**Background**

Naval rescue and salvage ships need to clear wreckage, recover lost equipment and attach lines at depths that divers can't reach. They need a light work-class remotely operated vehicle: tethered, steered from the ship, with two working arms, cameras, lamps and sonar.

**Goals**

- Work at 1,800 m in sea water.
- Make 2.5 knots ahead.
- Two arms of seven functions each, counting the grip. Each lifts 68 kg at full reach and reaches at least 1.25 m from its base axis.
- One hand grips fittings up to 80 mm across. The other holds rope and wreckage.
- Carry 30 kg of extra tools, weighed in sea water.
- If power or signals fail, the arms keep hold of their load. With empty hands the vehicle floats up.
- Launch and recovery without a swimmer.

**Constraints**

- At most 2.2 m long, 1.4 m wide and 1.9 m high, with the arms folded and the lifting gear and tether fitting on.
- At most 1,100 kg on the crane, in air.
- The ship's tether is 17 mm thick. It brings 3 kV three-phase at 800 Hz, 45 kVA at most, and two optical fibres.
- The ship's crane has a pair of chains and one small hydraulic line of 100 bar.
- Twelve vehicles a year, at a build cost of about €500,000 each. Product tooling may cost €60,000 in all.
- The maker is a subsea equipment builder with machining, sheet-metal, welding, painting, assembly and pressure-test shops. Outside suppliers offer casting, forging, plastics and rubber moulding, composites, printing, extrusion, heat treatment, plating and electronics.

# The design

## What the depth and the load ask

Foam is sold by depth grade, so I design for 2,000 m: 1,025 × 9.81 × 2,000 = 20.1 MPa. Only what can't take that pressure gets a pressure hull. Motors, valves and junction boxes are filled with oil at the sea's pressure.

The load weighs 68 × 9.81 = 667 N. It sets the arm joints, and also the front of the frame, because the arms hang ahead of it.

## Electric thrusters, hydraulic arms

One hydraulic system could drive everything. Eight thrusters of 2.2 kW would then need 17.6 kW, or 50 l/min at 210 bar, before pump losses. Electric thrusters leave a pump of 10 l/min for the arms. Electric arms would need sealed reducers in ten slow joints, the shoulders for about 1 kN m. A cylinder of 36 mm bore pushes with 21.4 kN and needs no gearing.

At 2.5 knots the front, 1.5 m², drags with about ½ × 1,025 × 1.29² × 1.5 = 1.3 kN at a drag coefficient of 1. Each thruster gives about 540 N, and the level ones stand at 30° so that they also push sideways and turn the vehicle. Going ahead, the fore pair gives 0.94 kN and the pairs behind run in reverse. If reverse gives half, four level thrusters make 1.4 kN, which leaves little for the tether. Six make 1.9 kN, so I take six, and two more for depth.

Each motor drives its 176 mm propeller directly in a 180 mm throat. Two 6003 bearings locate the shaft, and the tail bearing floats by 0.6 mm. Spring-loaded compensators keep the oil slightly over the sea's pressure, so the shaft seals never face 20 MPa.

## A float poured inside its skin

The float holds 279 kg of foam at 435 kg/m³, which is 642 l and lifts about 379 kg. Cut from plain blocks that fill its 1,855 × 1,140 × 480 mm envelope, it would waste over a third of a costly material. Instead, two rotation-moulded polyethylene skins, 4 mm thick, are filled with foam in lifts of 50 mm that cool in between. The skin stays on as armour. Most of the tooling money goes here.

A step in the float's underside, 115 mm above its belly, makes room over the folded elbows. Eight M12 rods hold the blocks down.

## Stopping the bow from twisting

The frame is welded aluminium: a skid, two upright 10 mm spines and beams under the float. An arm's load acts 1.58 m ahead of its front bolts, a moment of 1.05 kN m. The rear bolts stand 142 mm behind the front ones, so the pair takes 7.4 kN.

The 50 × 60 mm bow bar alone would twist by about 0.0086 rad between arm and spine, or 14 mm at the hand. A 6 mm belly plate and six ribs close the first bay to a box. By the same sum, before its slots and holes, the hand then moves about 3 mm.

## Arms from plates and cylinders

Cast links would need patterns for a run of 24 arms a year. Milled 6061 side plates need none, and the cylinders lie protected between them. The elbow stops 30° short of straight, so the reach is 72 + 884 + 457 = 1,413 mm to the parallel jaws, and 1,442 mm to the claw.

At full reach, for the load alone:

- **Shoulder:** 667 N × 1.32 m = 880 N m. The arm itself adds an estimated 160. The cylinder gives 21.4 kN × 114 mm = 2,430 N m.
- **Elbow:** 543 N m against 21.4 kN × 37 mm, or about 790 N m.
- **Wrist pitch:** 291 N m against 16.9 kN × 45 mm = 762 N m.
- **Wrist yaw:** at worst 194 N m, hand hanging and swung 60°, against about 270 N m.
- **Swing:** upright, so it carries the load only when the vehicle heels. At 10° that is 161 N m, against at least 356 N m. Tilted 22° across the arm it has no margin at the swing's end, so heavy lifts must stay well below that tilt.
- **Roll:** a hydraulic motor gives up to 205 N m for turning fittings.

The cylinder eyes in the upper arm sit off-centre between plates 122 mm apart. The pin there sees 657 N m of bending: 248 MPa at 30 mm diameter, but 836 MPa at 20 mm. Hardened 420 steel yields above 700 MPa, so these pins are 30 mm. Pivots are 20 mm, in bronze bushes that the sea lubricates.

A piston inside the wrist spindle closes both fingers with about 19.6 kN ÷ 2 × 38 ÷ 85 = 4.4 kN. The jaws open to 99 mm. The starboard hand has interlaced hooks.

Each function has a proportional valve on a counterbalance plate, which holds without current.

## Pressure pods and the power chain

The tether ends in one oil-filled box, and a potted transformer brings its 3 kV down to 400 V. The port pod makes 540 V and 24 V. The starboard pod holds the eight motor drivers, cooled by oil under a little nitrogen.

A pod tube, 250 mm outside and 214 mm inside, sees 150 MPa of hoop stress at its bore at 2,000 m. A lid 50 mm thick sees about 134 MPa as a plain plate. Its ports can nearly double that locally, against a yield of 276 MPa. So the stress round the ports has to be worked out before release, and the lids thickened if it's too high.

The plugs of the 3 kV line, the 540 V line, the thrusters and the pump fit no other service. The 400 V and 540 V cables meet on the port pod. Crossed, they would short the rectifier and could burst the capacitor, so the 540 V line has plugs and sockets with a key of their own, and locking sleeves of 38 mm instead of 42.

## Catching it without a swimmer

A fixed shackle needs someone to hook it on. Here a latch rides on the tether, slides down and drops two dogs into the neck of a steel head. The neck has 1,206 mm² and carries 9.4 kN at 8 MPa, before the sea's jerks. The crane's 100 bar line opens the dogs with at most 500 N, too little while the vehicle hangs on them.

## How twelve a year are made

Most flat metal pieces are laser-cut, bars and tubes are sawn, and fitted pieces are turned or milled. At 96 a year, propellers are laser-sintered in nylon and nozzles turned from thick polyethylene pipe, so neither needs a mould. Motors, cylinders, valves, pump, sensors and connectors are bought.

## Hoses, assembly and service

Thirteen hoses climb each arm, mostly under curved covers. Their slack lies in one loop behind the base and pays out as the arm unfolds.

The frame is welded and painted first. The transformer and junction boxes go in, then the arms, pods, pump, valve packs and thrusters, each built as a unit. Sensors, tube rack, float, fenders, tether and latch follow in that order. Oil is pumped in at the stern until it runs from the bleed screws. A pod lifts and slides out aft, but only once the tube rack round the stern, the aft thruster above the pod and its straps are off.

## Check against the brief

- **Depth:** to be tested. The foam is graded for 2,000 m; the pod lids need a pressure test.
- **Size:** met, at 1.99 × 1.26 × 1.67 m for 2.2 × 1.4 × 1.9. The stern thrusters' end caps stand about 16 mm behind the stern fender, which therefore doesn't protect them. A deeper fender or a guard must still be drawn.
- **Mass:** met by the weight sum. With oil and cables it is 959 kg, and about 990 kg with the latch, which is the nominal mass, against 1,100 kg.
- **Floating up:** to be tested in the trim tank. By calculation the vehicle floats by 9 kg in sea water, but foam 3% too heavy would take 8 of them until some trim comes off.
- **Tools:** 38 kg by calculation once the lead and zinc trim is off. Foam 3% too heavy leaves 30 kg. Fresh water uses most of the same reserve. To be confirmed in the trim tank.
- **Speed:** to be tested, above all the thrust in reverse. The tether's drag is still to be worked out.
- **Lift:** missed by the free vehicle, though the arm's own strength meets it at full reach. With the upper arm fully raised and the forearm level, the shoulder gives 526 N m and has no margin. Afloat, a full load at full reach would pitch the vehicle by an estimated 30° or more, so heavy lifts are made close in unless the other hand holds on to the wreck. Before the float's moulds are ordered, I ask the buyer whether that will do; if not, upright thrusters fore and aft must be worked out, at the cost of foam and power. The model doesn't have them.
- **Reach and opening:** met, at 1,413 mm for 1,250 and 99 mm for 80, with seven functions an arm. The hooks have yet to be tried on rope and wreckage.
- **Holding without power:** to be tested. The cylinders are locked, but the roll motor leaks and may creep, and the grip's oil passes a rotary gland, where a leak would loosen it. If either shows, the roll needs a brake, and the grip a check valve inside the spindle.
- **Launch and recovery without a swimmer:** to be tested at sea.
- **Supply:** not met until the thrusters' current is capped, then met by calculation. Without a cap the peak would be 79 A × 540 V = 42.7 kW. At a diode rectifier's best power factor, 0.955, that would take 44.7 kVA, and the transformer's losses would bring it over 45. So the control board must cap the thrusters' total current at 40 A, which isn't in the model yet; their 540 N each need 35 A in all. With 9 A for the pump and the 24 V converter, the peak is 49 A × 540 V = 26.5 kW. Even at a power factor of 0.7 and with 5% lost in the transformer, that takes 26.5 ÷ 0.7 ÷ 0.95 = 39.8 kVA. The true power factor is still to be measured.
- **Cost:** not costed. Quotes must be set against the €500,000 a vehicle and the €60,000 of tooling. The poured float, plate-built arms and mould-free propellers serve it.

Other weak spots remain. The pump can't run both shoulders and both elbows at full speed, which takes 12.8 l/min, so the valves' control must share out the flow. The compact roll motor has no known source; without one, the wrist must be redrawn round a stock motor. The finger slots reach an estimated 350 MPa. 7075-T6 yields at 480 but can crack under a lasting grip in sea water, so the fingers and hooks have the T73 temper, which resists that but yields at about 390. Before release a test of repeated full grips must show that they last and how often to inspect them for cracks.

design.py (build123d, millimetres) builds the pieces and their assembly, and ends with product, the parts list, where each made piece names the folder of its shop programs. Part 1 of 6:

FILE: design.py
"""Light work-class ROV: a faceted float on a welded aluminium frame, eight ducted thrusters and two seven-function hydraulic arms.

The bow points to -x and the port side to -y; x = 0 lies at the vertical thrusters.
"""

import functools
from collections import defaultdict, namedtuple
from itertools import cycle
from math import atan, copysign, cos, degrees, pi, radians, sin, sqrt, tan

from build123d import *


UP, DOWN, EAST, WEST, NORTH, SOUTH = (0, 0, 1), (0, 0, -1), (1, 0, 0), (-1, 0, 0), (0, 1, 0), (0, -1, 0)
BOTH = (-1, 1)
SIDES = {"port": -1, "starboard": 1}
PITCH = {3: 0.5, 4: 0.7, 5: 0.8, 6: 1, 8: 1.25, 10: 1.5, 12: 1.75, 16: 2, 20: 2.5}
CONNECTOR_THREAD, POWER_THREAD, BUS_THREAD = (11.11, 1.27), (15.88, 1.41), (25.4, 1.81)  # bulkhead threads 7/16-20 UNF, 5/8-18 UNF and 1-14 UNS
SHELLS = {CONNECTOR_THREAD: (17, 20, 42), POWER_THREAD: (22, 28, 52), BUS_THREAD: (32, 42, 66)}  # across flats, locking sleeve, length
THRUSTER_SLEEVE, PUMP_SLEEVE, ENABLE_SLEEVE, LINK_SLEEVE = 22, 32, 18, 38  # each of these services has a shell that takes no other plug
STEM_THREAD, GALLERY_THREAD = (8, 1), (18, 1.5)  # ISO 9974 hydraulic ports
GLAND_THREAD, BLEED_THREAD = (25, 1.5), (5, 0.5)  # EN 60423 cable entry; bleed and drain screws
STUD_L, STEM_L, STEM_COLLAR, UNION_L, COUPLER_L, TAIL_L = 12, 32, 12, 24, 58, 20
NARROW_WAY, WIDE_WAY = 3, 4.5  # through the hose fittings
BANJO_H, BANJO_Z, BANJO_L = 15, 5.5, 26
LEAD_IN = 0.5
RUNNING, LID_PLAY, PRESS, BUSH_PRESS, DOWEL_PRESS = 0.06, 0.16, 0.04, 0.06, 0.03  # on the diameter

# Float
BOW_X, FLARE_X, SEAM_X, STERN_X = -950, -530, 60, 905
BOW_Y, FLOAT_Y, KEEL_Y, STERN_CUT = 345, 570, 335, 85
KEEL_Z, BELLY_Z, STEP_Z, RAKE_Z, TOP_Z = 680, 815, 930, 1085, 1160
KEEL_X = (-565, 550)
CHINE, BOW_RAKE, FLOAT_R, SEAM = 65, 15, 10, 2
SKIN, KEEL_PLAY = 4, 6  # the moulded keel stands that far inside the side beams and their saddles
PRIMER = 0.2  # the skin is etched and primed inside, so that the fill bonds to it
FILLER_D, TIE_SLEEVE, CABLE_SLEEVE, SLEEVE_PRESS = 40, (14, 20), (21, 25), 0.05  # sleeves: bore and outside
INSERTS = {5: (10, 20), 8: (14, 32)}  # outside and length, by thread
STEP_WALL = [(-960, 233), (-535, 272), (-372, 378)]
RECESS_Y, RECESS_R, RECESS_MOUTH = 320, 145, 185
TIE_X, TIE_Y, TIE_L = (-515, -230, 230, 500), 230, 530
PAD_T, PAD_OUTLINE, PAD_AFT_X = 25, [(-878, 230), (-670, 380)], 616
NUT_WELL = 19
FENDER_Z, FENDER_H, FENDER_OUT, FENDER_WALL, FENDER_END = 1122, 72, 58, 11, 35
FENDERS = {"bow": (670, 4), "flare": (450, 3), "short": (265, 2), "aft": (530, 3), "stern": (960, 5)}  # length, screws
SHORT_FENDER_X, AFT_FENDER_X = -383, 527
STRIP_W, STRIP_T = 35, 5
BRIDGE, BRIDGE_HOLES = (486, 76, 12), (440, 44)
NAME_PLATE, NAME_HOLES, NAME_X, NAME_Z = (98, 66, 2), 84, -715, 866
SONAR_X, SONAR_BOLTS, GUARD_X, GUARD_Y, GUARD_ROD = -765, 94, -695, 24, 10
SONAR_RODS, SONAR_FLUTES = 4, 24  # tie rods along the body, and flutes in the ring that holds the boot
GUARD_FOOT, GUARD_BOLTS = (28, 110, 4), 90
CAGE_X, CAGE_Y, CAGE_H, RING_T = 785, 372, 95, 3
CAGE_ROD, CAGE_STUD, CAGE_FOOT_H = 8, 22, 22
CAGES = {"port": (100, 3), "starboard": (190, 4)}  # circle of posts, number of posts

# Lift point
POST_D, POST_WALL, POST_Z = 60, 12, (600, 1235)
FLANGE, FLANGE_T, FLANGE_BOLTS = 150, 15, 106
LIFT_PLATE_L, LIFT_PLATE_T = 170, 20
TETHER_D, RESTRICTOR = 17, (30, 22, 230)
SOCKET_THREAD, SOCKET_STUD, SOCKET_HEX = (30, 2), 36, (32, 10)

# Latch and the head that it grips: z from the middle of the cheeks
LATCH_Z, LATCH_PLAY, LATCH_LIFT = 1340, 0.5, 200
HEAD_TOP, HEAD_TIP, HEAD_CONE, HEAD_SPIGOT, HEAD_BORE, NECK_D, NECK_Z = 85, 46, 25, 15, 20, 44, (-70, -18)
BLOCK, BLOCK_BOLTS = (130, 190, 40), 78
SILL, SILL_BOLTS, SILL_MOUTH = (150, 22), 56, (7, 2)  # the latch block under the dogs; the cones of its bore, below and above
LATCH_CAP, LATCH_CAP_BOLTS, LATCH_CAP_BORE = (126, 150, 10), 90, 38
CHEEK, CHEEK_CUT, CHEEK_SLOT_W, CHEEK_SKIRT = (280, 190, 12), 48, 14, 9  # the skirt reaches under the latch block, for its screws' sake
DOG_PIVOT, DOG_PIN, DOG_OPEN, DOG_W, DOG_WINDOW = (105, -60), (84, -33), 45, 128, (76, 16, 6)
DOG_NOSE_Z, DOG_SEAT_Y, DOG_HEEL_Y, DOG_AXLE = (-55, -43), 34, 121, (12, 160)
HOIST_RING, HOIST_STUD = (52, 70, 14), 40  # the bail's width, reach and bar
LATCH_D, LATCH_BORE, LATCH_ROD, LATCH_BARREL, LATCH_STROKE, LATCH_EYE = 22, 16, 8, (12, 110), 52, (10, 20, 18)
LATCH_PORT_X, LATCH_TEE_Y, LATCH_INLET = (22, 100), 50, (-25, 85)

# Frame
SKID_X, SKID_Y, SKID_R = (-335, 880), 480, 190
RIM_H, RIM_T, BOW_BAR_W = 60, 12, 50
DECK_Z, DECK_T = 70, 8
TUBE, TUBE_WALL = 50, 6
JOIST_X = (-60, 250, 480, 670)
BELLY_T, RIB_W = 6, 25  # a plate and ribs close the skid's first bay to a box, which carries the arms
WEAR, WEAR_Y = (800, 60, 12), 425
SPINE_Y, SPINE_T, SPINE_X, TAIL_X, TAIL_Z, CHIN_Z = 153, 10, (-535, 800), 650, 790, 370
SPINE_WINDOWS = [(-330, 520, 130), (-120, 520, 130), (-120, 230, 170), (130, 200, 150), (460, 210, 170), (440, 400, 90), (650, 525, 110), (720, 150, 110)]
BEAM_X, BEAM_Z, BEAM_HOLE, BEAM_PITCH = (-535, 645), KEEL_Z - TUBE, 30, 54
CROSS_W = 40
STUB = (80, 30, 4)
MOUNT, MOUNT_BOLTS = (150, 50, 15), 120
SHELF_T, SHELF_Y, SHELF_L = 15, 105, 170
PAN_X, LAMP_X, COMPASS_X, TILT_DROP = -790, -745, -656, 82
LAMP, LAMP_BEZEL, LAMP_TILT, LAMP_DROP, LAMP_Y, LAMP_BOLTS = (50, 78, 180), 12, 15, 45, 110, (30, 75)
CAMERA_BOLTS, BOX_SONAR_BOLTS, PAN_BOLTS = 96, 112, 76
ALTIMETER_X = 720
ANODES = [(-220, 390), (230, 305), (600, 330)]
PANEL, PANEL_Z, PANEL_PITCH = (2 * SPINE_Y + 10, 60, 8), 480, 42
LEAD, LEAD_BOLTS = (270, 60, 18), 230
LEAD_AT = [(250, s * 436, 0) for s in BOTH]  # x, y, angle

# Trim. Without its latch and full of oil the vehicle has 959 kg on 945 l, and floats by 9 kg in sea water. The lead and the zinc bar weigh 34 kg there,
# and come off for tools or a heavy pour of foam: 38 kg of payload leave it 5 kg light.
BALLAST_AT = [*[(x, s * 305, 90) for x in (-92, -26) for s in BOTH], *[(x, s * 108, 0) for x in (-140, 660) for s in BOTH], (835, 0, 90)]
BEAM_FOAM, BEAM_FOAM_X = (225, 564, 48), [sum(pair) / 2 for pair in (TIE_X[:2], TIE_X[2:])]  # under the keel, between the cross beams
SPINE_FOAM_X, SPINE_FOAM = (165, 453), (282, 195)  # between the spines, over the tether
SKID_FOAM, SKID_FOAM_X, SKID_FOAM_BOLTS = (126, 790, 48), (31, 159, 365, 575), 100  # under the deck, between the joists

# Rack
RACK_D, RACK_WALL, RACK_R = 32, 2.5, 64
RACK_Y, RACK_Z, RACK_NOSE_X, RACK_JOINT_X = 515, (207, 385), -41, 130
RACK_CORNER = [(765, RACK_Y), (910, 435)]
RACK_POSTS, RACK_POST_D, RACK_POST_STOP = [(667, RACK_Y), (910, 280)], 25, 8
HORN_X, HORN_T, HORN_FEET, CLAMP_W, CLAMP_BOLTS = (36, 429), 25, (410, 448), 72, 52
TRIM, TRIM_AT, TIE_W, TIE_T = (70, 26, 260), (86, 282), 8, 1.5

# Thruster: z runs along the jet from the middle of the nozzle, x toward the pylon
VECTOR, LEAN = 30, 18
THRUSTERS = {"fore": (-195, 385, 485), "aft": (560, 400, 500), "stern": (775, 400, 662), "vertical": (0, 410, 885)}
DUCT_R, THROAT_R, LIP_R, EXIT_R, INLET_Z, EXIT_Z = 118, 90, (103, 114), 99, -55, 50
GRILLE_T, GRILLE_BORE, GRILLE_BOLTS, GRILLE_SPOKES = 3, 64, 84, 24
GUARD_Z, GUARD_WIRE, GUARD_SPOKES = 92, 3, 12
PROP_R, PROP_PITCH, BLADES, HUB_R, HUB_Z = 88, 170, 3, 24, (-20, 30)
DRIVE_PIN, DRIVE_PIN_Z = (6, 30), -14
BLADE_ROWS = [(14, 36, 9), (38, 56, 7), (64, 76, 5), (90, 88, 3.5)]  # radius, chord, thickness
MOTOR_R, TAIL_R, CAN_BORE, CHAMBER_BORE, SOCKET_FACE = 51, 42, 90, 58, 40.5
NOSE_Z, CAN_Z, SPIGOT_Z, WEB_Z, TAIL_END_Z, CAP_L = -23, -96, -114, (-167, -179), -201, 11
STATOR_Z, STATOR_BORE, AIR_GAP = (-160, -120), 58, 0.8
MAIN_BEARING, TAIL_BEARING, SHAFT_SEAL = (17, 35, 10), (12, 28, 8), (17, 30, 7)  # 6003, 6001, DIN 3760
MAIN_SEAT_Z, ROTOR_SEAT, PROP_SEAT, PROP_WASHER = -88, 20, 14, (10.5, 30, 2.5)
ROTOR_PLAY = 0.05  # the rotor slides on up to the collar and is bonded with retaining compound, so no press force passes through the bearings
TAIL_FLOAT = 0.6  # room behind the tail bearing, so that the main pair alone locates the shaft
THRUST_GROOVE = (16.2, 1.1)  # DIN 471 for 17: its circlip takes the thrust ahead, the shaft's collar that astern
CAN_MOUTH, CAN_RAMP_Z = 92, (-107.8, -105)  # the O-ring passes the screw holes untouched, and is then squeezed on a ramp of 20 degrees
CAN_BLEED_Z, CAN_BLEED_ANGLES, CAP_BLEED_R, CAP_SEAL, SPOT_FACE = -116.5, (-90, 0, 90), 24, (60, 2), (11, 0.5)
CAN_SCREW_Z, TAIL_BOLTS, SOCKET_Z, WIRE_WAY = -102, 71, -190, 23
HALL_D, HALL_BOLTS, BOARD_T = 54, 44, 1.6
PYLON_Z, PYLON_L, PYLON_H, PYLON_W, PYLON_FOOT, PYLON_SCREWS = -78, 36, 130, 30, 12, 18

# Pods, compensators, valve packs and junction boxes
POD_AT, POD_D, POD_BORE, POD_L = (545, 305, 235), 250, 214, 280
LID_D, LID_T, LID_SPIGOT, LID_BOLTS, LID_GROOVES = 270, 28, 22, 232, (6.5, 15)
CRADLE_X, CRADLE_T, CRADLE_W, CRADLE_TOP, CRADLE_BOLTS, STRAP_W, STRAP_T = (600, 765), 20, 302, -12, 282, 30, 2
CONTROL_PORTS = [(x, y) for y in (62, -45) for x in (-60, -30, 0, 30, 60)]
POWER_PORTS, BUS_PORTS = [(0, -72), (-45, 70)], {"power": [(55, -66), (55, 66)], "control": [(-15, -82)]}
BRICK, BRICK_HOLES, BRICK_X, DRIVER_Z = (70, 100, 26), [(-28, -44), (28, 44)], 38, (66, 173)
CHASSIS, CHASSIS_T, CHASSIS_FOOT, CHASSIS_BOLTS = (184, 228), 5, 38, [(x, 26) for x in (-60, 0, 60)]
CONTROL_BOARD, CONTROL_HOLES, CONTROL_Z, STANDOFF_H = (174, 120), (164, 110), 125, 45
CONTROL_PLUGS = {"24 V": (55, 45), "RS-485": (25, 12.5), "stop loop": (73, 20), "leak probe": (-73, -12)}
DRIVER_PLUG_X, DRIVER_PLUG_Y = range(-72, 73, 18), -42
PLUG_PITCH, SOCKET_H = 2.5, 6  # JST XH
TRANSFORMER, TRANSFORMER_PORTS, CAPACITOR = (250, 160), [(80, -10), (35, 60)], (116, 150)
PROBE, PROBE_AT, EARTH_AT, VENT_AT = (24, 12, 6), (16, -96), (-25, 92), (0, 91)  # the probe lies below all that is live
# Oil is filled to this screw: 6.0 l under 0.8 l of dry nitrogen, so that 40 K of warming make 0.4 bar
OIL_LEVEL_AT = (45, 76)
SLIM, SLIM_X, SLIM_BOLTS = (22, 70, 100), 86, 84  # the fuse carrier and the insulation monitor
FUSE_BLOCK, FUSE_HOLES, FUSE_HOLDER, FUSE_PITCH = (174, 56, 4), (164, 40), (16, 50, 24), 18
COMP_D, COMP_BORE, COMP_L, COMP_HEAD, COMP_END, COMP_BOLTS = 132, 110, 270, 85, 12, 121
COMP_SPRING, COMP_PISTON = (84, 6, 192), (100, 60, 8)  # outside, wire, fitted length; outside, length, crown
COMP_PORTS = (70, 6)  # circle and number; the first is on top
COMP_SADDLE_Z, SADDLE, SADDLE_SCREWS, BAND_W, BAND_T, BAND_Z = 215, (100, 90), (-38, 32), 12, 0.8, 12
LOW_SADDLE, HIGH_SADDLE, SADDLE_BACK = 82, 137, (105, 14)  # an upper saddle's back rises beside the keel: its top over the axis, and its thickness
UPPER_COMP, LOWER_COMP = (126, 699), (16, 402)  # x of the open end, z
# An upper compensator feeds the four thrusters of its side, a lower one its valve pack and these boxes
OILED_BOXES = {"port": ("aft", "forward"), "starboard": ("termination",)}
PUMP_X, PUMP_Z, PUMP_SADDLE_X, PUMP_ROLL = (75, 460), 545, (150, 380), 25
PUMP_SOCKETS, DRAIN_PORTS = [(40, 0), (-5, 40)], [(0, -50), (0, 50)]
PACK_AT, PACK_TILT = (205, 389, 268), 27
MANIFOLD, MANIFOLD_BOLTS = (380, 188, 70), (360, 96)
HOOD, HOOD_FLANGE, HOOD_WALL, HOOD_BOLTS = (310, 156, 80), (340, 186, 10), 6, (325, 172)
VALVE, VALVE_BODY, VALVE_PITCH, FUNCTIONS = (30, 138, 34), (40, 32), 35, 7  # the body's length and height between the coils
SANDWICH, VALVE_WELL = (30, 104, 30), (252, 120, 24)  # the plate under each valve, and the well that these stand in
# The valve maker's miniature face of size 3: the screws, P and T across the spool, A and B along it
VALVE_HOLES, VALVE_PT, VALVE_AB, VALVE_WAY = (22, 28), 7, 7.7, 3.5
HOOD_BLEEDS = {1: 70, -1: 17}  # heights of the bleed screw in the upper wall and of the drain screw in the lower
GALLERY_Y, GALLERY_Z, SERVICE_Y, SERVICE_DEPTH = 26, -55, 10, 24
FEED_SLANT, FEED_L, FEED_SPOT = 40, 32.5, (4.5, 2.5)  # the ways to the galleries, and the spot faces that their drill starts on
VALVE_BOARD, VALVE_BOARD_T, VALVE_BOARD_HOLES = (280, 84), 3, (266, 70)
VALVE_PLUGS, COIL_PLUG_X, COIL_PLUG_Y = {"24 V": (126, 18), "RS-485": (35, 15.5)}, (-9, 8), -31
BULKHEAD, BULKHEAD_AT, BULKHEAD_TILT, BULKHEAD_Y, BULKHEAD_ROWS = (70, 8), (-335, 305), 25, (354, 222), 40
GASKET_T, STAND_T, BULKHEAD_DRAIN_Y = 1.5, 15, 200
JBOX, JBOX_WALL, JBOX_FLOOR, JBOX_EARS, JBOX_BOLTS, JBOX_LID_T = (180, 146, 90), 14, 10, 216, (198, 128), 18
JBOX_X, JBOX_PORTS, JBOX_POWER_Z, RAIL_BOLTS = {"aft": 330, "forward": -160}, [(-42, 32), (-42, 74), (42, 74), (42, 32)], 53, 96
# The 3 kV termination box stands on end in the stern opening, its lid flush with the spines. All that is live enters high in its back
TBOX_X, TBOX_Z, TBOX_LID_T, TBOX_BAR = 695, 345, 12, (30, 12)
TBOX_PORTS = {"tether": (58, 0), "3 kV": (56, 42), "fibres": (-64, 30), "leak probe": (-64, -30), "oil": (-64, 0)}
TBOX_EARTH, TBOX_PROBE_Z = (58, -40), 60
HV_BLOCK, HV_X, HV_PITCH, HV_BOLTS, SPLICE_TRAY, SPLICE_X = (56, 112, 48), 12, 35, (44, 70), (36, 96, 8), -36

# Arm: x forward from the swing axis, z from the floor
ARM_AT, ARM_SWING = (-495, 465), 10
PIN_D, STOUT_PIN, PIN_HEAD, PIN_HEAD_T, SMALL_PIN = 20, 30, 44, 6, 12  # stout pins carry a cylinder's eye far from their plates
HEAD_BOLTS, SLEEVE_D = 37, 34
BUSH_D, BUSH_L, BUSH_FLANGE, GAP = 26, 12, 40, 2
BASE_T, BASE_GAP, BASE_NOSE = 20, 92, 34
BASE_BOLTS, BASE_REAR_BOLTS = [(-190, 4), (-190, 102)], [(-332, 22), (-332, 108)]  # y inboard
BASE_BLOCK, BASE_BLOCK_AT, BASE_BLOCK_BOLTS = (90, 25), [(-250, 12), (-250, 108)], 64
BASE_DOWEL = (16, 36)  # two in each block keep the swing bushes in line and take their couple
ANCHOR, SWING_LEVER, LEVER_T = (-290, 60), 75, 15
WEB_X, WEB_Y, LUG_T, WEB_BOLT_Z, LEVER_BOLTS = (36, 60), 44, 18, (68, 90, 138), (-20, 0, 20)
WEB_DOWEL, WEB_DOWEL_Z = (10, 28), (122, 192)
INNER_Y, UPPER_Y, OUTER_Y, FORE_Y, EAR_Y = (44, 59), (61, 76), (78, 92), (45, 59), (61, 75)
SHOULDER, SHOULDER_ROD = (72, 205), (126, 105)
INNER_POCKET, OUTER_POCKET, CHEEK_POCKET_DEPTH = [(72, 74), (106, 80), (96, 106), (106, 134), (72, 168)], [(40, 152), (66, 152), (76, 173), (40, 184)], 3
GUIDE_Z, GUIDE_T, GUIDE_BOLT_X = 226, 10, (18, 32)
UPPER_L, UPPER_RISE, UPPER_BACK = 520, 102, 48
ELBOW_FOOT, SHOULDER_HEAD = (60, 7), (393, 2)
UPPER_POCKETS = [[(490, -31), (440, -13), (318, -68), (340, -90)], [(380, -27), (332, -14), (245, -57), (292, -68)],
                 [(302, -13), (254, -5), (193, -44), (234, -51)],
                 [(230, -6), (187, 1), (140, -31), (182, -38)], [(160, -1), (106, 4), (82, -20), (126, -26)]]
FORE_L, FORE_DROP, FORE_BACK, ELBOW_LEVER, FORE_BELLY, FORE_PILLAR = 395, 31, 30, 90, (190, -51, 14), (207, -48)
FORE_POCKET, POCKET_DEPTH, HEAD_SINK = [(345, -2), (203, 13), (120, 2), (195, -33)], 4, 7
PILLAR_D, COVER_T = 14, 1.5
COVERS = {"upper": ((112, 468), UPPER_Y, 45, 9), "fore": ((55, 325), FORE_Y, 55, 7)}  # from and to, the plates it lies on, slope, screws a side
COVER_SLOT, COVER_SLOT_ANGLE, COVER_NOTCH = 12, 28, (262, -34, 8)
COVER_SLOTS = {"upper": range(158, 440, 44), "fore": range(95, 250, 44)}
YOKE, YOKE_Z, YOKE_WINDOW, YAW_Z = (124, 144), (-58, -32), (52, 108), -100
YOKE_EAR = [(0, 0, 33), (-36, -25, 6), (-36, -34, 6), (0, -24, 29), (36, -34, 6), (36, -25, 6)]
YOKE_LUG_X, FORK_LUG_X, CLEVIS_X = (26, 38), (40, 54), (9, 20)
CLEVIS_Y, BUTTRESS = (-45.5, -14.5), (10, -114)  # the yaw clevis runs on as a buttress under the yaw pin, to this y and z
PITCH_LEVER, PITCH_Y, PITCH_LUG_Y, YAW_LEVER = 50, 18.5, (35.5, 44), 35
HOOP_Y, HOOP_X, HOOP_TOP, YAW_HEAD_Z, TRUNNION_BOLTS = (-19, -1), (39, 61), 120, 86, 30
WRIST_D, WRIST_BORE, FORK_Z, WRIST_Z, WRIST_BOLTS = 100, 80, -142, (-280, -170), 90
ROLL_MOTOR_L, ROLL_BOLTS, TANG = 46, 56, 10
ROLL_DOWEL, ROLL_DOWEL_AT, ROLL_RING_Z = (8, 16), [(-28, 14), (28, -14)], -182  # a dowel and a diamond pin take the motor's torque
DIAMOND = (2.5, 5.5)  # the width of that pin's two lands, and of its head between them
WRIST_BEARING, WRIST_SEAL, WRIST_SEAT_Z, WRIST_LIP, SWIVEL_L = (50, 80, 16), (56, 72, 8), -268, (60, 2.5), 20  # 6010, DIN 3760
ROLL_PORTS, JAW_STEMS = [(-18, 26), (0, 26), (18, 26)], [(-9, 41), (9, 41)]  # the roll motor's middle port is its case drain
WALL_WAY, WALL_WAY_R, WALL_WAY_ANGLES, GLAND_INLETS = 5.5, 45, (102, 78), (5, 15)  # from the stems to the gland
TRANSFER_TUBE, DRAIN_WAY = (3, 6, 16), 3  # bore, outside, length
COLLAR_D, COLLAR_Z, PALM_Z, PALM_BOLTS = 104, (-291, -281), -308, (20, 74)
JAW_BORE, JAW_ROD, JAW_STROKE, PISTON_Z = 38, 16, 12, (-264, -252)
OIL_WAY, OIL_WAY_X, GLAND_GROOVES = 3.3, -22, (4.5, 10.5)  # from the gland to both sides of the jaw piston
KNUCKLE_Y, KNUCKLE_Z, LINK_OFFSET, PALM_X = 38, -330, 22, (20, 32)
FINGER_L, FINGER_W, FINGER_OPEN, TINE_X, LINK_T, JAW_FACE, JAW_L = 85, 39, 15, 8.5, 5, 34, 42
KNUCKLE_R, KNUCKLE_PIN, LINK_PIN, LINK_SEAT, LINK_PLAY, CLAW_L = 14, 10, 10, 3.5, 0.5, 156
CROSSHEAD, ROD_THREAD, ROD_STUD, ROD_RELIEF = (16.4, 28, 30), (14, 1), 12, (12.6, 2)  # across flats, diameter, length
PISTON_BOSS = (22, 19, 10)  # diameter, across flats, height
CROSS_PIN, SLIDER, SLIDER_TRAVEL, LEVER_WELL = (16, 39), (22, 20, 10.8), (-3, 1), (58, 11.5)
SLOT_ENDS, SLOT_Z, LEVER_STEP, LEVER_END, LEVER_BACK = (-52.5, -20), -2, -12, -61, (-30, 20)  # from the knuckle
SEAL_WASHER, SEAL_CLIP = (18, 25, 1.5), (27.2, 1.3, 2)  # DIN 988; groove to DIN 472 for 26, and the land over it
EYE_W, CYLINDER_Y, PORT_BOSS, PORT_OFFSET = 42, 22, 0.5, 6  # each port lies that far beyond its end of the bore
# ports: at the cap end and at the rod end, the angle round the barrel and the angle of the banjo's tail from the rod's direction
Ram = namedtuple("Ram", "bore outside rod barrel foot_pin foot_w eye_pin eye_w ports")
RAMS = {
    "swing": Ram(32, 42, 18, 198, STOUT_PIN, EYE_W, PIN_D, EYE_W, [(90, -20), (90, -120)]),
    "shoulder": Ram(36, 42, 18, 270, STOUT_PIN, EYE_W, STOUT_PIN, EYE_W, [(165, 0), (195, 0)]),
    "elbow": Ram(36, 42, 18, 290, STOUT_PIN, EYE_W, STOUT_PIN, EYE_W, [(195, 180), (165, 180)]),
    "pitch": Ram(32, 37, 14, 190, STOUT_PIN, 37, SMALL_PIN, 33, [(195, 180), (165, 180)]),
    "yaw": Ram(32, 37, 12, 125, SMALL_PIN, 77, SMALL_PIN, 17, [(90, 15), (0, 160)]),
}
RANGES = {"swing": (-60, 60), "shoulder": (0, 120), "elbow": (-103, 17), "pitch": (-119, 1), "yaw": (-60, 60)}  # the swing counts from dead ahead
# How far the folded arm opens before a joint has its whole range
UNSTOWED = {"swing": {"shoulder": 88, "elbow": -100, "pitch": -75}, "shoulder": {"elbow": -40}, "elbow": {"shoulder": 35, "pitch": -45}}
OIL_BAR = 210

ALU, SHEET_ALU, STEEL, POM = "aluminium 6061-T6", "aluminium 5052-H32", "stainless steel 316", "acetal (POM)"
PIN_STEEL, PIN_HRC = "stainless steel 420", 32  # hardened and tempered, it yields at over 700 MPa; nickel and the anodes keep the sea from it
STEEL_DENSITY = 0.0078  # g/mm3
STRONG_ALU = "aluminium 7075-T73"
BLACK, GREY, OLIVE = "#17181a paint", "#8f9193 anodised aluminium", "#85836f anodised aluminium"
DARK, BRIGHT, YELLOW, BLUE = "#1d1f23 anodised aluminium", "stainless steel", "#f2c40c plastic", "#5b9fc4 plastic"


# ---------------------------------------------------------------- sketches and features

def belt(*wheels):
    """The sketch inside a belt round circles (x, y, radius): a negative radius is a hollow, none a corner."""
    wheels = [(Vector(w[0], w[1]), w[2] if len(w) > 2 else 0) for w in wheels]
    if sum(a.cross(b).Z for (a, _), (b, _) in zip(wheels, wheels[1:] + wheels[:1])) < -1e-6:
        wheels.reverse()
    return wrapped(wheels)


def wrapped(wheels):
    runs = []
    for (a, ra), (b, rb) in zip(wheels, wheels[1:] + wheels[:1]):
        way, lean = (b - a).normalized(), (ra - rb) / (b - a).length
        out = way * lean + Vector(way.Y, -way.X) * sqrt(1 - lean * lean)
        runs.append((a + out * ra, b + out * rb))
    with BuildSketch() as sketch:
        with BuildLine():
            for (start, end), (following, _) in zip(runs, runs[1:] + runs[:1]):
                Line(start, end)
                if (following - end).length > 1e-6:
                    TangentArc(end, following, tangent=end - start)
        make_face()
    return sketch.sketch


def outline(*corners):
    """A polygon of corners (x, y); a third number rounds the corner, or chamfers it if negative."""
    corners = list(corners)
    if sum(a[0] * b[1] - a[1] * b[0] for a, b in zip(corners, corners[1:] + corners[:1])) < 0:
        corners.reverse()
    wheels = []
    for before, corner, after in zip(corners[-1:] + corners, corners, corners[1:] + corners[:1]):
        at, size = Vector(corner[:2]), corner[2] if len(corner) > 2 else 0
        come, go = (at - Vector(before[:2])).normalized(), (Vector(after[:2]) - at).normalized()
        if size < 0:
            wheels += [(at + come * size, 0), (at - go * size, 0)]
        else:
            radius, mean = copysign(size, come.cross(go).Z), (come + go) / (1 + come.dot(go))
            wheels.append((at + Vector(-mean.Y, mean.X) * radius, radius))
    return wrapped(wheels)


def span(xs, ys, radius=0):
    return outline((xs[0], ys[0], radius), (xs[1], ys[0], radius), (xs[1], ys[1], radius), (xs[0], ys[1], radius))


def oblong(length, width, radius=0):
    return span(about(length), about(width), radius)


def discs(d, *centres):
    with BuildSketch() as sketch:
        with Locations(*(centres or [(0, 0)])):
            Circle(d / 2)
    return sketch.sketch


def folded(line, t):
    """The section of a sheet t thick whose middle follows corners (x, y, inside radius)."""
    points, faces = [Vector(p[:2]) for p in line], {1: [], -1: []}
    ways = [(b - a).normalized() for a, b in zip(points, points[1:])]
    for corner, at, come, go in zip(line, points, ways[:1] + ways, ways + ways[-1:]):
        mean = (come + go) / (1 + come.dot(go))
        for side, face in faces.items():
            spot = at + Vector(-mean.Y, mean.X) * (side * t / 2)
            face.append((spot.X, spot.Y, corner[2] + t * (side * come.cross(go).Z < 0) if len(corner) > 2 else 0))
    return outline(*faces[1], *faces[-1][::-1])


def about(size, middle=0):
    return middle - size / 2, middle + size / 2


def sided(pair, side):
    return sorted(side * v for v in pair)


def polar(r, angle):
    return r * cos(radians(angle)), r * sin(radians(angle))


def circle_of(d, count, start=0):
    return [polar(d / 2, start + 360 * k / count) for k in range(count)]


def corners_of(length, width):
    return [(x, y) for x in about(length) for y in about(width)]


def row(first, last, count):
    return [first + (last - first) * k / (count - 1) for k in range(count)]


def rim_of(length, width, count):
    """Screws round a lid: count along each side, and one at each end."""
    return [(x, y) for x in row(*about(length), count) for y in about(width)] + [(x, 0) for x in about(length)]


def mirrored(half):
    return [*half, *[(p[0], -p[1], *p[2:]) for p in half[::-1]]]


def level(z, points):
    return [(x, y, z) for x, y in points]


def frame(origin, x, z):
    return Plane(origin, x_dir=x, z_dir=z).location


def facing(origin, z):
    return Plane(origin, z_dir=z).location


def slab(sketch, axis, start, end, mode=Mode.ADD):
    """Extrudes a sketch along an axis; the sketch is drawn in (y, z), (x, z) or (x, y)."""
    plane, way = {"x": (Plane.YZ, EAST), "y": (Plane.XZ, NORTH), "z": (Plane.XY, UP)}[axis]
    extrude(sketch.moved(Pos(Vector(way) * min(start, end)) * plane.location), abs(end - start), dir=way, mode=mode)


def cut(sketch, axis, start, end):
    slab(sketch, axis, start, end, Mode.SUBTRACT)


def spin(*corners):
    """Revolves an outline of (radius, z) about z."""
    revolve(outline(*corners).moved(Plane.XZ.location).faces(), Axis.Z)


def peg(d, start, way, length, mode=Mode.ADD):
    with Locations(facing(start, way)):
        Cylinder(d / 2, length, align=(Align.CENTER, Align.CENTER, Align.MIN), mode=mode)


def hexagon(across_flats):
    return outline(*circle_of(across_flats / cos(pi / 6), 6))


def bent(points, radius, d, wall=0):
    with BuildPart() as rod:
        with BuildLine() as path:
            FilletPolyline(*points, radius=radius)
        with BuildSketch(Plane(points[0], z_dir=Vector(points[1]) - Vector(points[0]))):
            Circle(d / 2)
            if wall:
                Circle(d / 2 - wall, mode=Mode.SUBTRACT)
        sweep(path=path.wire())
    return rod.part


def ring(bore, outside, length, lead=0):
    with BuildPart() as part:
        spin(*[(d / 2, z, -lead) for d, z in ((bore, 0), (outside, 0), (outside, length), (bore, length))])
    return part.part


# ---------------------------------------------------------------- pieces, and the holes that they keep a list of

Bore = namedtuple("Bore", "at way d depth through thread pitch thread_depth reamed sink flat screw", defaults=(False, 0, 0, 0, False, 0, False, None))
CLEARANCE = {2.9: 3.2, 3: 3.4, 4: 4.5, 4.2: 4.5, 5: 5.5, 6: 6.6, 8: 9, 10: 11, 12: 13.5, 16: 17.5}
CAP_HEAD = {3: 5.5, 4: 7, 5: 8.5, 6: 10, 8: 13, 10: 16, 12: 18, 16: 24}
COUNTERBORE = {5: 10, 6: 11, 8: 15, 10: 18, 16: 26}
in_work = []


class Piece:
    """One kind of piece. Calling it gives its solid; it also keeps its holes, and its shape before they were drilled."""

    def __init__(self, build, name=None, **entry):
        self.build, self.entry, self.holes, self.stages, self.solid = build, entry, [], {}, None
        self.name = name or build.__name__.removeprefix("make_").replace("_", " ").capitalize()

    def __call__(self):
        if self.solid is None:
            in_work.append(self)
            self.solid = self.build()
            self.stages.setdefault("undrilled", self.solid)
            in_work.pop()
        return self.solid

    def listed(self):
        threads = [thread(False, h.thread, h.at, h.at + h.way * h.thread_depth, h.pitch) for h in self.holes if h.thread] + self.entry.get("threads", [])
        return {**self.entry, "threads": threads} if threads else self.entry


def made(material, finish, **words):
    return lambda build: Piece(build, folder=build.__name__.removeprefix("make_"), material=material, finish=finish, **words)


def bought(what, finish, grams, **words):
    return lambda build: Piece(build, bought=what, finish=finish, grams=grams, **words)


def thread(male, d, start, end, pitch=None):
    return {"male": male, "d": d, "pitch": pitch or PITCH[d], "from": list(start), "to": list(end)}


def stage(part, name):
    """Keeps the shape as it stands, for the machine that makes it so far."""
    in_work[-1].stages.setdefault(name, part.part)


def bore(part, holes):
    stage(part, "undrilled")
    in_work[-1].holes += holes
    cutters = defaultdict(list)
    for h in holes:
        mouth = Plane(h.at, z_dir=h.way)
        cutters["hole"].append(Solid.make_cylinder(h.d / 2, h.depth, mouth))
        if h.thread:
            cutters["thread"].append(Solid.make_cylinder(h.thread / 2, h.thread_depth, mouth))
        if h.sink:
            cutters["countersink"].append(Solid.make_cone(h.sink / 2, 0, h.sink / 2, mouth))
    for solids in cutters.values():
        add(solids, mode=Mode.SUBTRACT)


def drilled(part, d, depth, way, points, through=True, **kind):
    bore(part, [Bore(Vector(p), Vector(way), d, depth, through, **kind) for p in points])


def reamed(part, d, depth, way, points):
    drilled(part, d, depth, way, points, reamed=True)


def tap_drill(d, pitch):
    steps = 10 if d < 14 else 2  # stock drills to the tenth of a millimetre, the large ones to the half
    return round((d - pitch) * steps + 0.01) / steps


def tapped(part, size, depth, way, points, through=False):
    d, pitch = size if isinstance(size, tuple) else (size, PITCH[size])
    drilled(part, tap_drill(d, pitch), depth + (0 if through else 2.5 * pitch), way, points, through, thread=d, pitch=pitch, thread_depth=depth)


def ported(part, size, thread_depth, depth, way, points, through=True, **kind):
    """A passage whose mouth is tapped for a fitting."""
    drilled(part, tap_drill(*size), depth, way, points, through, thread=size[0], pitch=size[1], thread_depth=thread_depth, **kind)


def screwed(part, name, grip, way, points, sunk=0):
    """Clearance holes for that screw, counterbored if sunk."""
    standard, d, _ = screw_size(name)
    if sunk:
        drilled(part, COUNTERBORE[d], sunk, way, points, False, flat=True)
    drilled(part, CLEARANCE[d], grip - sunk, way, [Vector(p) + Vector(way) * sunk for p in points], sink=2.24 * d * (standard == "ISO10642"), screw=name)


# ---------------------------------------------------------------- standard parts

def screw_size(name):
    standard, size = name.split()
    return standard, *map(float, size.lstrip("M").split("x"))


@functools.cache
def screw(name):
    standard, d, length = screw_size(name)

    def make_screw():
        tip = [(0, -length), (d / 2, -length, -0.1 * d)]
        with BuildPart() as part:
            if standard == "ISO4762":
                top = d
                spin(*tip, (d / 2, 0), (CAP_HEAD[d] / 2, 0), (CAP_HEAD[d] / 2, top, -0.1 * d), (0, top))
            elif standard == "ISO10642":
                top = 0
                spin(*tip, (d / 2, -0.62 * d), (1.12 * d, top), (0, top))
            elif standard == "TAPPING":
                top = 0.83 * d
                spin((0, -length), (0.1 * d, -length), (d / 2, 0.8 * d - length), (d / 2, 0), (0.95 * d, 0), (0.95 * d, 0.48 * d), (0.62 * d, top), (0, top))
            else:
                top = 0.55 * d
                spin(*tip, (d / 2, 0), (0.95 * d, 0), (0.95 * d, 0.15 * d), (0.45 * d, top), (0, top))
            cut(hexagon((0.8 if standard == "ISO4762" else 0.62) * d), "z", top - 0.45 * d, top)
        return part.part

    kind = {"ISO4762": "Cap screw", "ISO7380": "Button screw", "ISO10642": "Countersunk screw", "TAPPING": "Tapping screw"}[standard]
    return Piece(make_screw, f"{kind} {name.split()[1]}", bought=name, finish=BRIGHT, material=STEEL)


@functools.cache
def lock_nut(d):
    flats, height = {10: (16, 8.4), 12: (18, 10.8), 16: (24, 14.8)}[d]

    def make_lock_nut():
        with BuildPart() as part:
            slab(hexagon(flats), "z", 0, height)
            spin((0, height), (0.47 * flats, height), (0.4 * flats, height + 0.3 * d), (0, height + 0.3 * d))
            cut(discs(d), "z", 0, 2 * height)
        return part.part

    return Piece(make_lock_nut, f"Lock nut M{d}", bought=f"ISO7040 M{d}", finish=BRIGHT, material=STEEL)


@functools.cache
def dowel(d, length):
    def make_dowel():
        with BuildPart() as part:
            spin((0, 0), (d / 2, 0, -LEAD_IN), (d / 2, length, -LEAD_IN), (0, length))
        return part.part

    return Piece(make_dowel, f"Dowel {d}x{length}", bought=f"ground dowel pin {d} m6 x {length}, stainless 17-4 PH H1150", finish=BRIGHT,
                 grams=round(STEEL_DENSITY * pi / 4 * d * d * length, 1))


@functools.cache
def o_ring(inside, cord):
    def make_o_ring():
        with BuildPart() as part:
            Torus((inside + cord) / 2, cord / 2)
        return part.part

    return Piece(make_o_ring, f"O ring {inside:g}x{cord}", bought=f"ORING {inside:g}x{cord}", material="rubber NBR")


@functools.cache
def bearing(number, size):
    """Inner and outer ring of a deep-groove ball bearing."""
    inside, outside, width = size
    race = inside + 0.32 * (outside - inside)

    def make_ring(bore, outer, balls, mode):
        with BuildPart() as part:
            add(ring(bore, outer, width))
            with Locations((0, 0, width / 2)):
                Torus(race / 2, balls, mode=mode)
        return part.part

    what = f"ball bearing {number}, {inside} x {outside} x {width}"
    return (Piece(lambda: make_ring(inside, race, width / 5, Mode.ADD), f"Bearing {number} inner ring", bought=what, finish="steel"),
            Piece(lambda: make_ring(race + 0.1, outside, width / 5 + 0.03, Mode.SUBTRACT), f"Bearing {number} outer ring", bought=what, finish="steel"))


def groove(r, z, cord, play=RUNNING):
    """Corners of an O-ring groove in a spigot of radius r, going up: the cord is squeezed by a fifth."""
    low, high = about(1.4 * cord, z)
    return (r - play / 2, low), (r - 0.8 * cord, low), (r - 0.8 * cord, high), (r - play / 2, high)


def seal_for(d, cord):
    return o_ring(round(d - 1.6 * cord, 1), cord)


def stud(size, length):
    return [thread(True, size[0], (0, 0, 0), (0, 0, -length), size[1])]


def plugged_socket(size, own_sleeve=None):
    flats, sleeve, length = SHELLS[size]
    sleeve, neck, top = own_sleeve or sleeve, flats / 2 - 0.5, 2 * length / 3
    with BuildPart() as part:
        spin((0, -STUD_L), (size[0] / 2, -STUD_L), (size[0] / 2, 0), (neck, 0), (neck, 8), (sleeve / 2, 8), (sleeve / 2, top, -1), (0.35 * sleeve, top),
             (0.275 * sleeve, length), (0, length))
        slab(hexagon(flats), "z", 0, 6)
    return part.part


@bought("wet-mateable bulkhead connector 7/16-20 with face seal, keyed plug and locking sleeve 20, eight contacts for 24 V and data, 15 A", "black plastic", 70,
        threads=stud(CONNECTOR_THREAD, STUD_L))
def make_connector():
    return plugged_socket(CONNECTOR_THREAD)


@bought("optical bulkhead connector 7/16-20 with face seal, keyed plug and locking sleeve, two single-mode fibres", BRIGHT, 90,
        threads=stud(CONNECTOR_THREAD, STUD_L))
def make_fibre_connector():
    return plugged_socket(CONNECTOR_THREAD)


@bought("bulkhead motor connector 7/16-20 with face seal, a key of its own and locking sleeve 22, three poles, earth and five signals, 600 V 15 A",
        "#b3202a plastic", 75, threads=stud(CONNECTOR_THREAD, STUD_L))
def make_thruster_connector():
    return plugged_socket(CONNECTOR_THREAD, THRUSTER_SLEEVE)


@bought("bulkhead signal connector 7/16-20 with face seal, a key of its own and locking sleeve 18, four contacts for CAN and enable", "#2d4f86 plastic", 60,
        threads=stud(CONNECTOR_THREAD, STUD_L))
def make_enable_connector():
    return plugged_socket(CONNECTOR_THREAD, ENABLE_SLEEVE)


@bought("bulkhead hybrid connector 5/8-18 with face seal, keyed plug and locking sleeve 28, two poles for 24 V 25 A, earth and four signals", "black plastic", 130,
        threads=stud(POWER_THREAD, STUD_L))
def make_power_connector():
    return plugged_socket(POWER_THREAD)


@bought("bulkhead power connector 5/8-18 with face seal, a key of its own and locking sleeve 32, two poles and earth, 600 V 25 A", "#b3202a plastic", 150,
        threads=stud(POWER_THREAD, STUD_L))
def make_pump_connector():
    return plugged_socket(POWER_THREAD, PUMP_SLEEVE)


@bought("bulkhead high-current connector 1-14 with face seal, keyed plug and locking sleeve, four poles, 600 V 100 A", "#b3202a plastic", 330,
        threads=stud(BUS_THREAD, STUD_L))
def make_bus_connector():
    return plugged_socket(BUS_THREAD)


@bought("bulkhead high-current connector 1-14 with face seal, a key of its own and locking sleeve 38, two poles and earth, 600 V 100 A", "#b3202a plastic", 300,
        threads=stud(BUS_THREAD, STUD_L))
def make_link_connector():  # for the 540 V line alone
    return plugged_socket(BUS_THREAD, LINK_SLEEVE)


@bought("dry-mate high-voltage bulkhead connector 1-14 with face seal and a key of its own, three poles and earth, 5 kV 20 A", "#e2672f plastic", 330,
        threads=stud(BUS_THREAD, STUD_L))
def make_high_voltage_connector():
    return plugged_socket(BUS_THREAD)


def hose_stem(length, way=NARROW_WAY):
    ferrule = way / 2 + 3.3
    with BuildPart() as part:
        spin((0, -length), (4, -length), (4, 0), (STEM_COLLAR / 2, 0), (STEM_COLLAR / 2, 2), (3.5, 2), (3.5, 17), (ferrule, 17), (ferrule, STEM_L), (0, STEM_L))
        for z in (2, 9):
            slab(hexagon(10), "z", z, z + 6)
        cut(discs(way), "z", -length, STEM_L)
    return part.part


def stem_with(length, hose="DN3"):
    return bought(f"stud adaptor ISO 9974 M8x1 x {length} with seal, swivel nut and ferrule, {hose}, 250 bar", BRIGHT, 16, threads=stud(STEM_THREAD, length))


STUD_IN_METAL, STUD_IN_PLASTIC = STEM_THREAD[0], 2 * STEM_THREAD[0]


@stem_with(STUD_IN_METAL)
def make_hose_stem():
    return hose_stem(STUD_IN_METAL)


@stem_with(STUD_IN_METAL, "for hose or tube of 8")
def make_wide_hose_stem():
    return hose_stem(STUD_IN_METAL, WIDE_WAY)


@stem_with(STUD_IN_PLASTIC)
def make_long_hose_stem():
    return hose_stem(STUD_IN_PLASTIC)


@bought("banjo hose end with hollow bolt M8x1 and two bonded seals, DN3, 250 bar", BRIGHT, 18, threads=stud(STEM_THREAD, STUD_IN_METAL))
def make_banjo():
    with BuildPart() as part:
        spin((0, -STUD_IN_METAL), (4, -STUD_IN_METAL), (4, 0), (STEM_COLLAR / 2, 0), (STEM_COLLAR / 2, 2 * BANJO_Z), (0, 2 * BANJO_Z))
        slab(hexagon(10), "z", 2 * BANJO_Z, BANJO_H)
        peg(8, (0, 0, BANJO_Z), EAST, BANJO_L)
        cut(discs(4), "z", -STUD_IN_METAL, BANJO_Z + 2)
        peg(3, (0, 0, BANJO_Z), EAST, BANJO_L, Mode.SUBTRACT)
    return part.part


def sealing_screw(size, length, head, height):
    with BuildPart() as part:
        spin((0, -length), (size[0] / 2, -length, -LEAD_IN), (size[0] / 2, 0), (head / 2, 0), (head / 2, height, -LEAD_IN), (0, height))
        cut(hexagon(size[0] / 2), "z", LEAD_IN, height)
    return part.part


@bought("bleed screw M5x0.5 x 8 with an O-ring under its head, A4", BRIGHT, 2.5, material=STEEL, threads=stud(BLEED_THREAD, STUD_IN_METAL))
def make_bleed_screw():
    return sealing_screw(BLEED_THREAD, STUD_IN_METAL, 9, 3)


@bought("screw plug M8x1 x 16 with seal, A4", BRIGHT, 8, material=STEEL, threads=stud(STEM_THREAD, STUD_IN_PLASTIC))
def make_port_plug():
    return sealing_screw(STEM_THREAD, STUD_IN_PLASTIC, STEM_COLLAR, 3)


@bought("oil relief valve M8x1, opens at 0.8 bar, with a button for bleeding", BRIGHT, 28, threads=stud(STEM_THREAD, STUD_IN_PLASTIC))
def make_relief_valve():
    with BuildPart() as part:
        spin((1.5, -STUD_IN_PLASTIC), (4, -STUD_IN_PLASTIC), (4, 0), (6.5, 0), (6.5, 20, -1), (2.5, 20), (2.5, 24), (0, 24), (0, 0), (1.5, 0))
        slab(hexagon(14), "z", 0, 6)
    return part.part


@bought("housing pressure relief valve M18x1.5 with face seal, vents at 1 bar inside, tight against 400 bar outside", BRIGHT, 55, threads=stud(GALLERY_THREAD, 12))
def make_pod_relief_valve():
    with BuildPart() as part:
        spin((3, -12), (9, -12), (9, 0), (10, 0), (10, 16, -1), (0, 16), (0, 0), (3, 0))
        slab(hexagon(24), "z", 0, 8)
    return part.part


@bought("hose union M18x1.5, DN8, 250 bar", BRIGHT, 60, threads=stud(GALLERY_THREAD, 12))
def make_hose_union():
    with BuildPart() as part:
        peg(GALLERY_THREAD[0], (0, 0, -12), UP, UNION_L + 12)
        slab(hexagon(24), "z", 0, 9)
        cut(discs(8), "z", -12, UNION_L)
    return part.part


@bought("screw plug DIN 908 M18x1.5 with seal", BRIGHT, 30, threads=stud(GALLERY_THREAD, 12))
def make_gallery_plug():
    with BuildPart() as part:
        spin((0, -12), (9, -12), (9, 0), (11.5, 0), (11.5, 4), (0, 4))
        cut(hexagon(8), "z", -4, 4)
    return part.part


@bought("hexagon spacer M3x45, male and female", BRIGHT, 7, threads=[thread(True, 3, (0, 0, 0), (0, 0, -6))])
def make_standoff():
    with BuildPart() as part:
        slab(hexagon(5.5), "z", 0, STANDOFF_H)
        peg(3, (0, 0, 0), DOWN, 6)
        tapped(part, 3, 8, DOWN, [(0, 0, STANDOFF_H)])
    return part.part

# ---------------------------------------------------------------- float

def on_wall(a, b, z, along=0.5):
    """A place on the upright wall from a to b in plan: z points out of the float, y up."""
    a, b = Vector(*a, z), Vector(*b, z)
    middle, out = a + (b - a) * along, (b - a).cross(Vector(UP)).normalized()
    out *= copysign(1, out.dot(middle))
    return frame(middle, Vector(UP).cross(out), out)


FENDER_AT = [("bow", on_wall((BOW_X, -BOW_Y), (BOW_X, BOW_Y), FENDER_Z)), ("stern", on_wall((STERN_X, -BOW_Y), (STERN_X, BOW_Y), FENDER_Z)),
             *[("flare", on_wall((BOW_X, s * BOW_Y), (FLARE_X, s * FLOAT_Y), FENDER_Z)) for s in BOTH],
             *[(kind, on_wall((x - 1, s * FLOAT_Y), (x + 1, s * FLOAT_Y), FENDER_Z)) for kind, x in (("short", SHORT_FENDER_X), ("aft", AFT_FENDER_X))
               for s in BOTH]]
BRIDGE_AT = [on_wall((-1, s * FLOAT_Y), (1, s * FLOAT_Y), FENDER_Z - 2) for s in BOTH]
NAME_AT = on_wall(*[(x, -y) for x, y in STEP_WALL[:2]], NAME_Z, (NAME_X - STEP_WALL[0][0]) / (STEP_WALL[1][0] - STEP_WALL[0][0]))
TIES = [(x, s * TIE_Y) for x in TIE_X for s in BOTH]
CABLE_SHAFTS = [(SONAR_X, 0), (CAGE_X, CAGE_Y)]
FILLERS = [(SEAM_X + x, y) for x, y in corners_of(400, 100)]  # a filler and a riser in each block
COLLAR_SCREWS = [(SEAM_X + x, y) for x, y in circle_of(100, 4, 45)]


def fender_screws(kind):
    length, count = FENDERS[kind]
    return [(x, 0) for x in row(*about(length - 2 * FENDER_END), count)]


def in_block(end, points):
    return [p for p in points if (p[0] - SEAM_X) * end > 0]


def recess(side, margin=0):
    return belt((0, side * RECESS_Y, RECESS_R + margin), *[(s * (RECESS_MOUTH + margin), side * (FLOAT_Y + 1)) for s in BOTH])


def creases(solid, hollow):
    """The sharp inside edges of a solid, or its sharp outside edges."""
    found = []
    for edge in solid.edges():
        at = edge.position_at(0.5)
        normals = [face.normal_at(at) for face in solid.faces() if any(edge.is_same(e) for e in face.edges())]
        if len(normals) == 2 and normals[0].get_angle(normals[1]) > 2 and solid.is_inside(at + (normals[0] - normals[1]).normalized()) == hollow:
            found.append(edge)
    return found


@functools.cache
def float_block(end):
    """The outside of the fore (-1) or aft (1) block."""
    rake = (RAKE_Z - KEEL_Z) * tan(radians(BOW_RAKE))
    with BuildPart() as part:
        slab(outline(*mirrored([(BOW_X, BOW_Y), (FLARE_X, FLOAT_Y), (STERN_X - STERN_CUT, FLOAT_Y), (STERN_X, FLOAT_Y - STERN_CUT)])), "z", BELLY_Z, TOP_Z)
        slab(span(KEEL_X, about(2 * (KEEL_Y - KEEL_PLAY))), "z", KEEL_Z, BELLY_Z)
        cut(outline((BOW_X, RAKE_Z), (BOW_X, KEEL_Z), (BOW_X + rake, KEEL_Z)), "y", -FLOAT_Y, FLOAT_Y)
        for s in BOTH:
            cut(outline((s * FLOAT_Y, BELLY_Z), (s * FLOAT_Y, BELLY_Z + CHINE), (s * (FLOAT_Y - CHINE), BELLY_Z)), "x", BOW_X, STERN_X)
            cut(outline(*[(x, s * y) for x, y in (*STEP_WALL, (STEP_WALL[-1][0], 2 * FLOAT_Y), (STEP_WALL[0][0], 2 * FLOAT_Y))]), "z", KEEL_Z, STEP_Z)
            cut(recess(s), "z", KEEL_Z, TOP_Z)
        cut(discs(POST_D + 4, (SEAM_X, 0)), "z", KEEL_Z, TOP_Z)
        split(bisect_by=Plane((SEAM_X + end * SEAM / 2, 0, 0), z_dir=(end, 0, 0)))
        fillet(creases(part.solid(), hollow=True), FLOAT_R)
        fillet(creases(part.solid(), hollow=False), FLOAT_R)
    return part.solid()


def float_room(end, depth):
    return float_block(end).offset_3d([], -depth)


def float_inserts(end):
    """Size, mouth and direction of each threaded insert in a block."""
    walls = [(8, at, fender_screws(kind)) for kind, at in FENDER_AT] + [(8, at, corners_of(*BRIDGE_HOLES)) for at in BRIDGE_AT]
    walls += [(5, NAME_AT, [(x, 0) for x in about(NAME_HOLES)])]
    for name, s in SIDES.items():
        top = Pos(CAGE_X, s * CAGE_Y, TOP_Z)
        walls += [(8, top, circle_of(*CAGES[name], 90)), (5, top, circle_of(CAGES[name][0] - 40, 2))]
    found = [(size, in_block(end, [tuple((at * Pos(*p)).position) for p in points]), -Plane(at).z_dir) for size, at, points in walls]
    return [f for f in found if f[1]]


def float_insert(size):
    """A blind bush that is pressed into the skin; the fill sets in its grooves."""
    d, length = INSERTS[size]
    r = d / 2 + PRESS
    grooves = [p for z in (-0.8 * length, -0.5 * length) for p in ((r, z), (r - 1.5, z), (r - 1.5, z + 3), (r, z + 3))]
    with BuildPart() as part:
        spin((0, -length), (r, -length, -1), *grooves, (r, 0), (0, 0))
        tapped(part, size, 3 * size + 1, DOWN, [(0, 0, 0)])
    return part.part


@bought("knurled blind potting insert M8 x 32, A4", BRIGHT, 24, material=STEEL)
def make_large_insert():
    return float_insert(8)


@bought("knurled blind potting insert M5 x 20, A4", BRIGHT, 8, material=STEEL)
def make_small_insert():
    return float_insert(5)


@made("PVC", "#6f747c plastic")
def make_tie_sleeve():
    return ring(*TIE_SLEEVE, TOP_Z - KEEL_Z)


@made("PVC", "#6f747c plastic")
def make_cable_sleeve():
    return ring(*CABLE_SLEEVE, TOP_Z - BELLY_Z)


SHAFTS = [(make_tie_sleeve, TIE_SLEEVE[1], TIES, KEEL_Z), (make_cable_sleeve, CABLE_SLEEVE[1], CABLE_SHAFTS, BELLY_Z)]


def float_skin(end):
    with BuildPart() as part:
        add(float_block(end))
        add(float_room(end, SKIN), mode=Mode.SUBTRACT)
        for size, points, way in float_inserts(end):
            drilled(part, INSERTS[size][0], SKIN + 1, way, points)
        for _, d, points, low in SHAFTS:
            drilled(part, d - SLEEVE_PRESS, SKIN, DOWN, level(TOP_Z, in_block(end, points)))
            drilled(part, d - SLEEVE_PRESS, SKIN, UP, level(low, in_block(end, points)))
        drilled(part, FILLER_D, SKIN, DOWN, level(TOP_Z, in_block(end, FILLERS)))
    return part.part


def float_core(end):
    """The skin, with its inserts and sleeves, goes back into its mould and is packed with hollow spheres.

    Slow resin then fills the gaps between them in lifts of 50, each of which cures and cools before the next; the last closes the fillers.
    """
    with BuildPart() as part:
        add(float_room(end, SKIN + PRIMER))
        slab(discs(FILLER_D, *in_block(end, FILLERS)), "z", TOP_Z - SKIN, TOP_Z)
        for size, points, way in float_inserts(end):
            drilled(part, INSERTS[size][0] + 2 * PRESS, INSERTS[size][1], way, points)
        for _, d, points, low in SHAFTS:
            cut(discs(d, *in_block(end, points)), "z", low, TOP_Z)
    return part.part


@made("HDPE", YELLOW)
def make_fore_float():
    return float_skin(-1)


@made("HDPE", YELLOW)
def make_aft_float():
    return float_skin(1)


FILL = "composite syntactic foam for 2,000 m, 435 kg/m3: hollow macrospheres in low-exotherm epoxy resin with glass microspheres"


@bought(f"{FILL}, fore fill", "white plastic", 134300, material="resin")
def make_fore_core():
    return float_core(-1)


@bought(f"{FILL}, aft fill", "white plastic", 144800, material="resin")
def make_aft_core():
    return float_core(1)


def top_pad(end, half, window):
    """A rubbing pad that follows the thruster recesses and spreads the load of the tie rods."""
    seam, wide = SEAM_X + end * SEAM / 2, PAD_OUTLINE[-1][1]
    with BuildPart() as part:
        slab(outline(*mirrored([*[(x, y, 20) for x, y in half], (seam, wide)])), "z", 0, PAD_T)
        for s in BOTH:
            cut(recess(s, FLOAT_R), "z", 0, PAD_T)
        cut(discs(POST_D + 4, (SEAM_X, 0)), "z", 0, PAD_T)
        cut(span(window, about(320), 40), "z", 0, PAD_T)
        cut(discs(40, *in_block(end, TIES)), "z", PAD_T - NUT_WELL, PAD_T)
        drilled(part, CLEARANCE[12], PAD_T, DOWN, level(PAD_T, in_block(end, TIES)))
        tapped(part, 8, PAD_T, DOWN, level(PAD_T, in_block(end, COLLAR_SCREWS)), through=True)
        if end < 0:
            drilled(part, 20, PAD_T, DOWN, [(SONAR_X, 0, PAD_T)])
            tapped(part, 5, PAD_T, DOWN, [(SONAR_X + x, y, PAD_T) for x, y in circle_of(SONAR_BOLTS, 4, 45)], through=True)
            tapped(part, 8, PAD_T, DOWN, [(GUARD_X, y, PAD_T) for y in about(GUARD_BOLTS)], through=True)
    return part.part


@made("HDPE", "black plastic")
def make_fore_pad():
    return top_pad(-1, PAD_OUTLINE, (-600, -220))


@made("HDPE", "black plastic")
def make_aft_pad():
    return top_pad(1, [(PAD_AFT_X, PAD_OUTLINE[-1][1])], (320, 520))


@made("HDPE", "black plastic")
def make_dock_collar():
    with BuildPart() as part:
        spin((POST_D / 2 + 0.5, 0, -1), (145, 0), (145, 6), (70, 28, 40), (POST_D / 2 + 0.5, 28, -1))
        screwed(part, "ISO4762 M8x40", 28, DOWN, [(x - SEAM_X, y, 28) for x, y in COLLAR_SCREWS], sunk=9)
    return part.part


@bought(f"ROD M12x{TIE_L}", BRIGHT, 390, material=STEEL)
def make_tie_rod():
    with BuildPart() as part:
        spin((0, 0), (6, 0), (6, -TIE_L, -0.6), (0, -TIE_L))
    return part.part


@bought("large washer ISO 7093 M12", BRIGHT, 22, material=STEEL)
def make_tie_washer():
    return ring(13, 37, 3)


def fender_section(inset=0):
    """A hollow D fender, in (up, out)."""
    half = FENDER_H / 2 - inset
    return belt((2 - half, inset + 2, 2), (half - 2, inset + 2, 2), (0, FENDER_OUT - FENDER_H / 2, half))


def fender(kind):
    with BuildPart() as part:
        slab(fender_section(), "x", *about(FENDERS[kind][0]))
        cut(fender_section(FENDER_WALL), "x", *about(FENDERS[kind][0]))
        drilled(part, 20, 2 * FENDER_WALL, DOWN, level(FENDER_OUT, fender_screws(kind)))
        drilled(part, CLEARANCE[8], FENDER_WALL, UP, level(0, fender_screws(kind)))
    return part.part


def fender_strip(kind):
    with BuildPart() as part:
        slab(oblong(FENDERS[kind][0] - 10, STRIP_W), "z", 0, STRIP_T)
        screwed(part, "ISO4762 M8x40", STRIP_T, DOWN, level(STRIP_T, fender_screws(kind)))
    return part.part


@made("rubber EPDM", "black rubber")
def make_bow_fender():
    return fender("bow")


@made("rubber EPDM", "black rubber")
def make_flare_fender():
    return fender("flare")


@made("rubber EPDM", "black rubber")
def make_short_fender():
    return fender("short")


@made("rubber EPDM", "black rubber")
def make_aft_fender():
    return fender("aft")
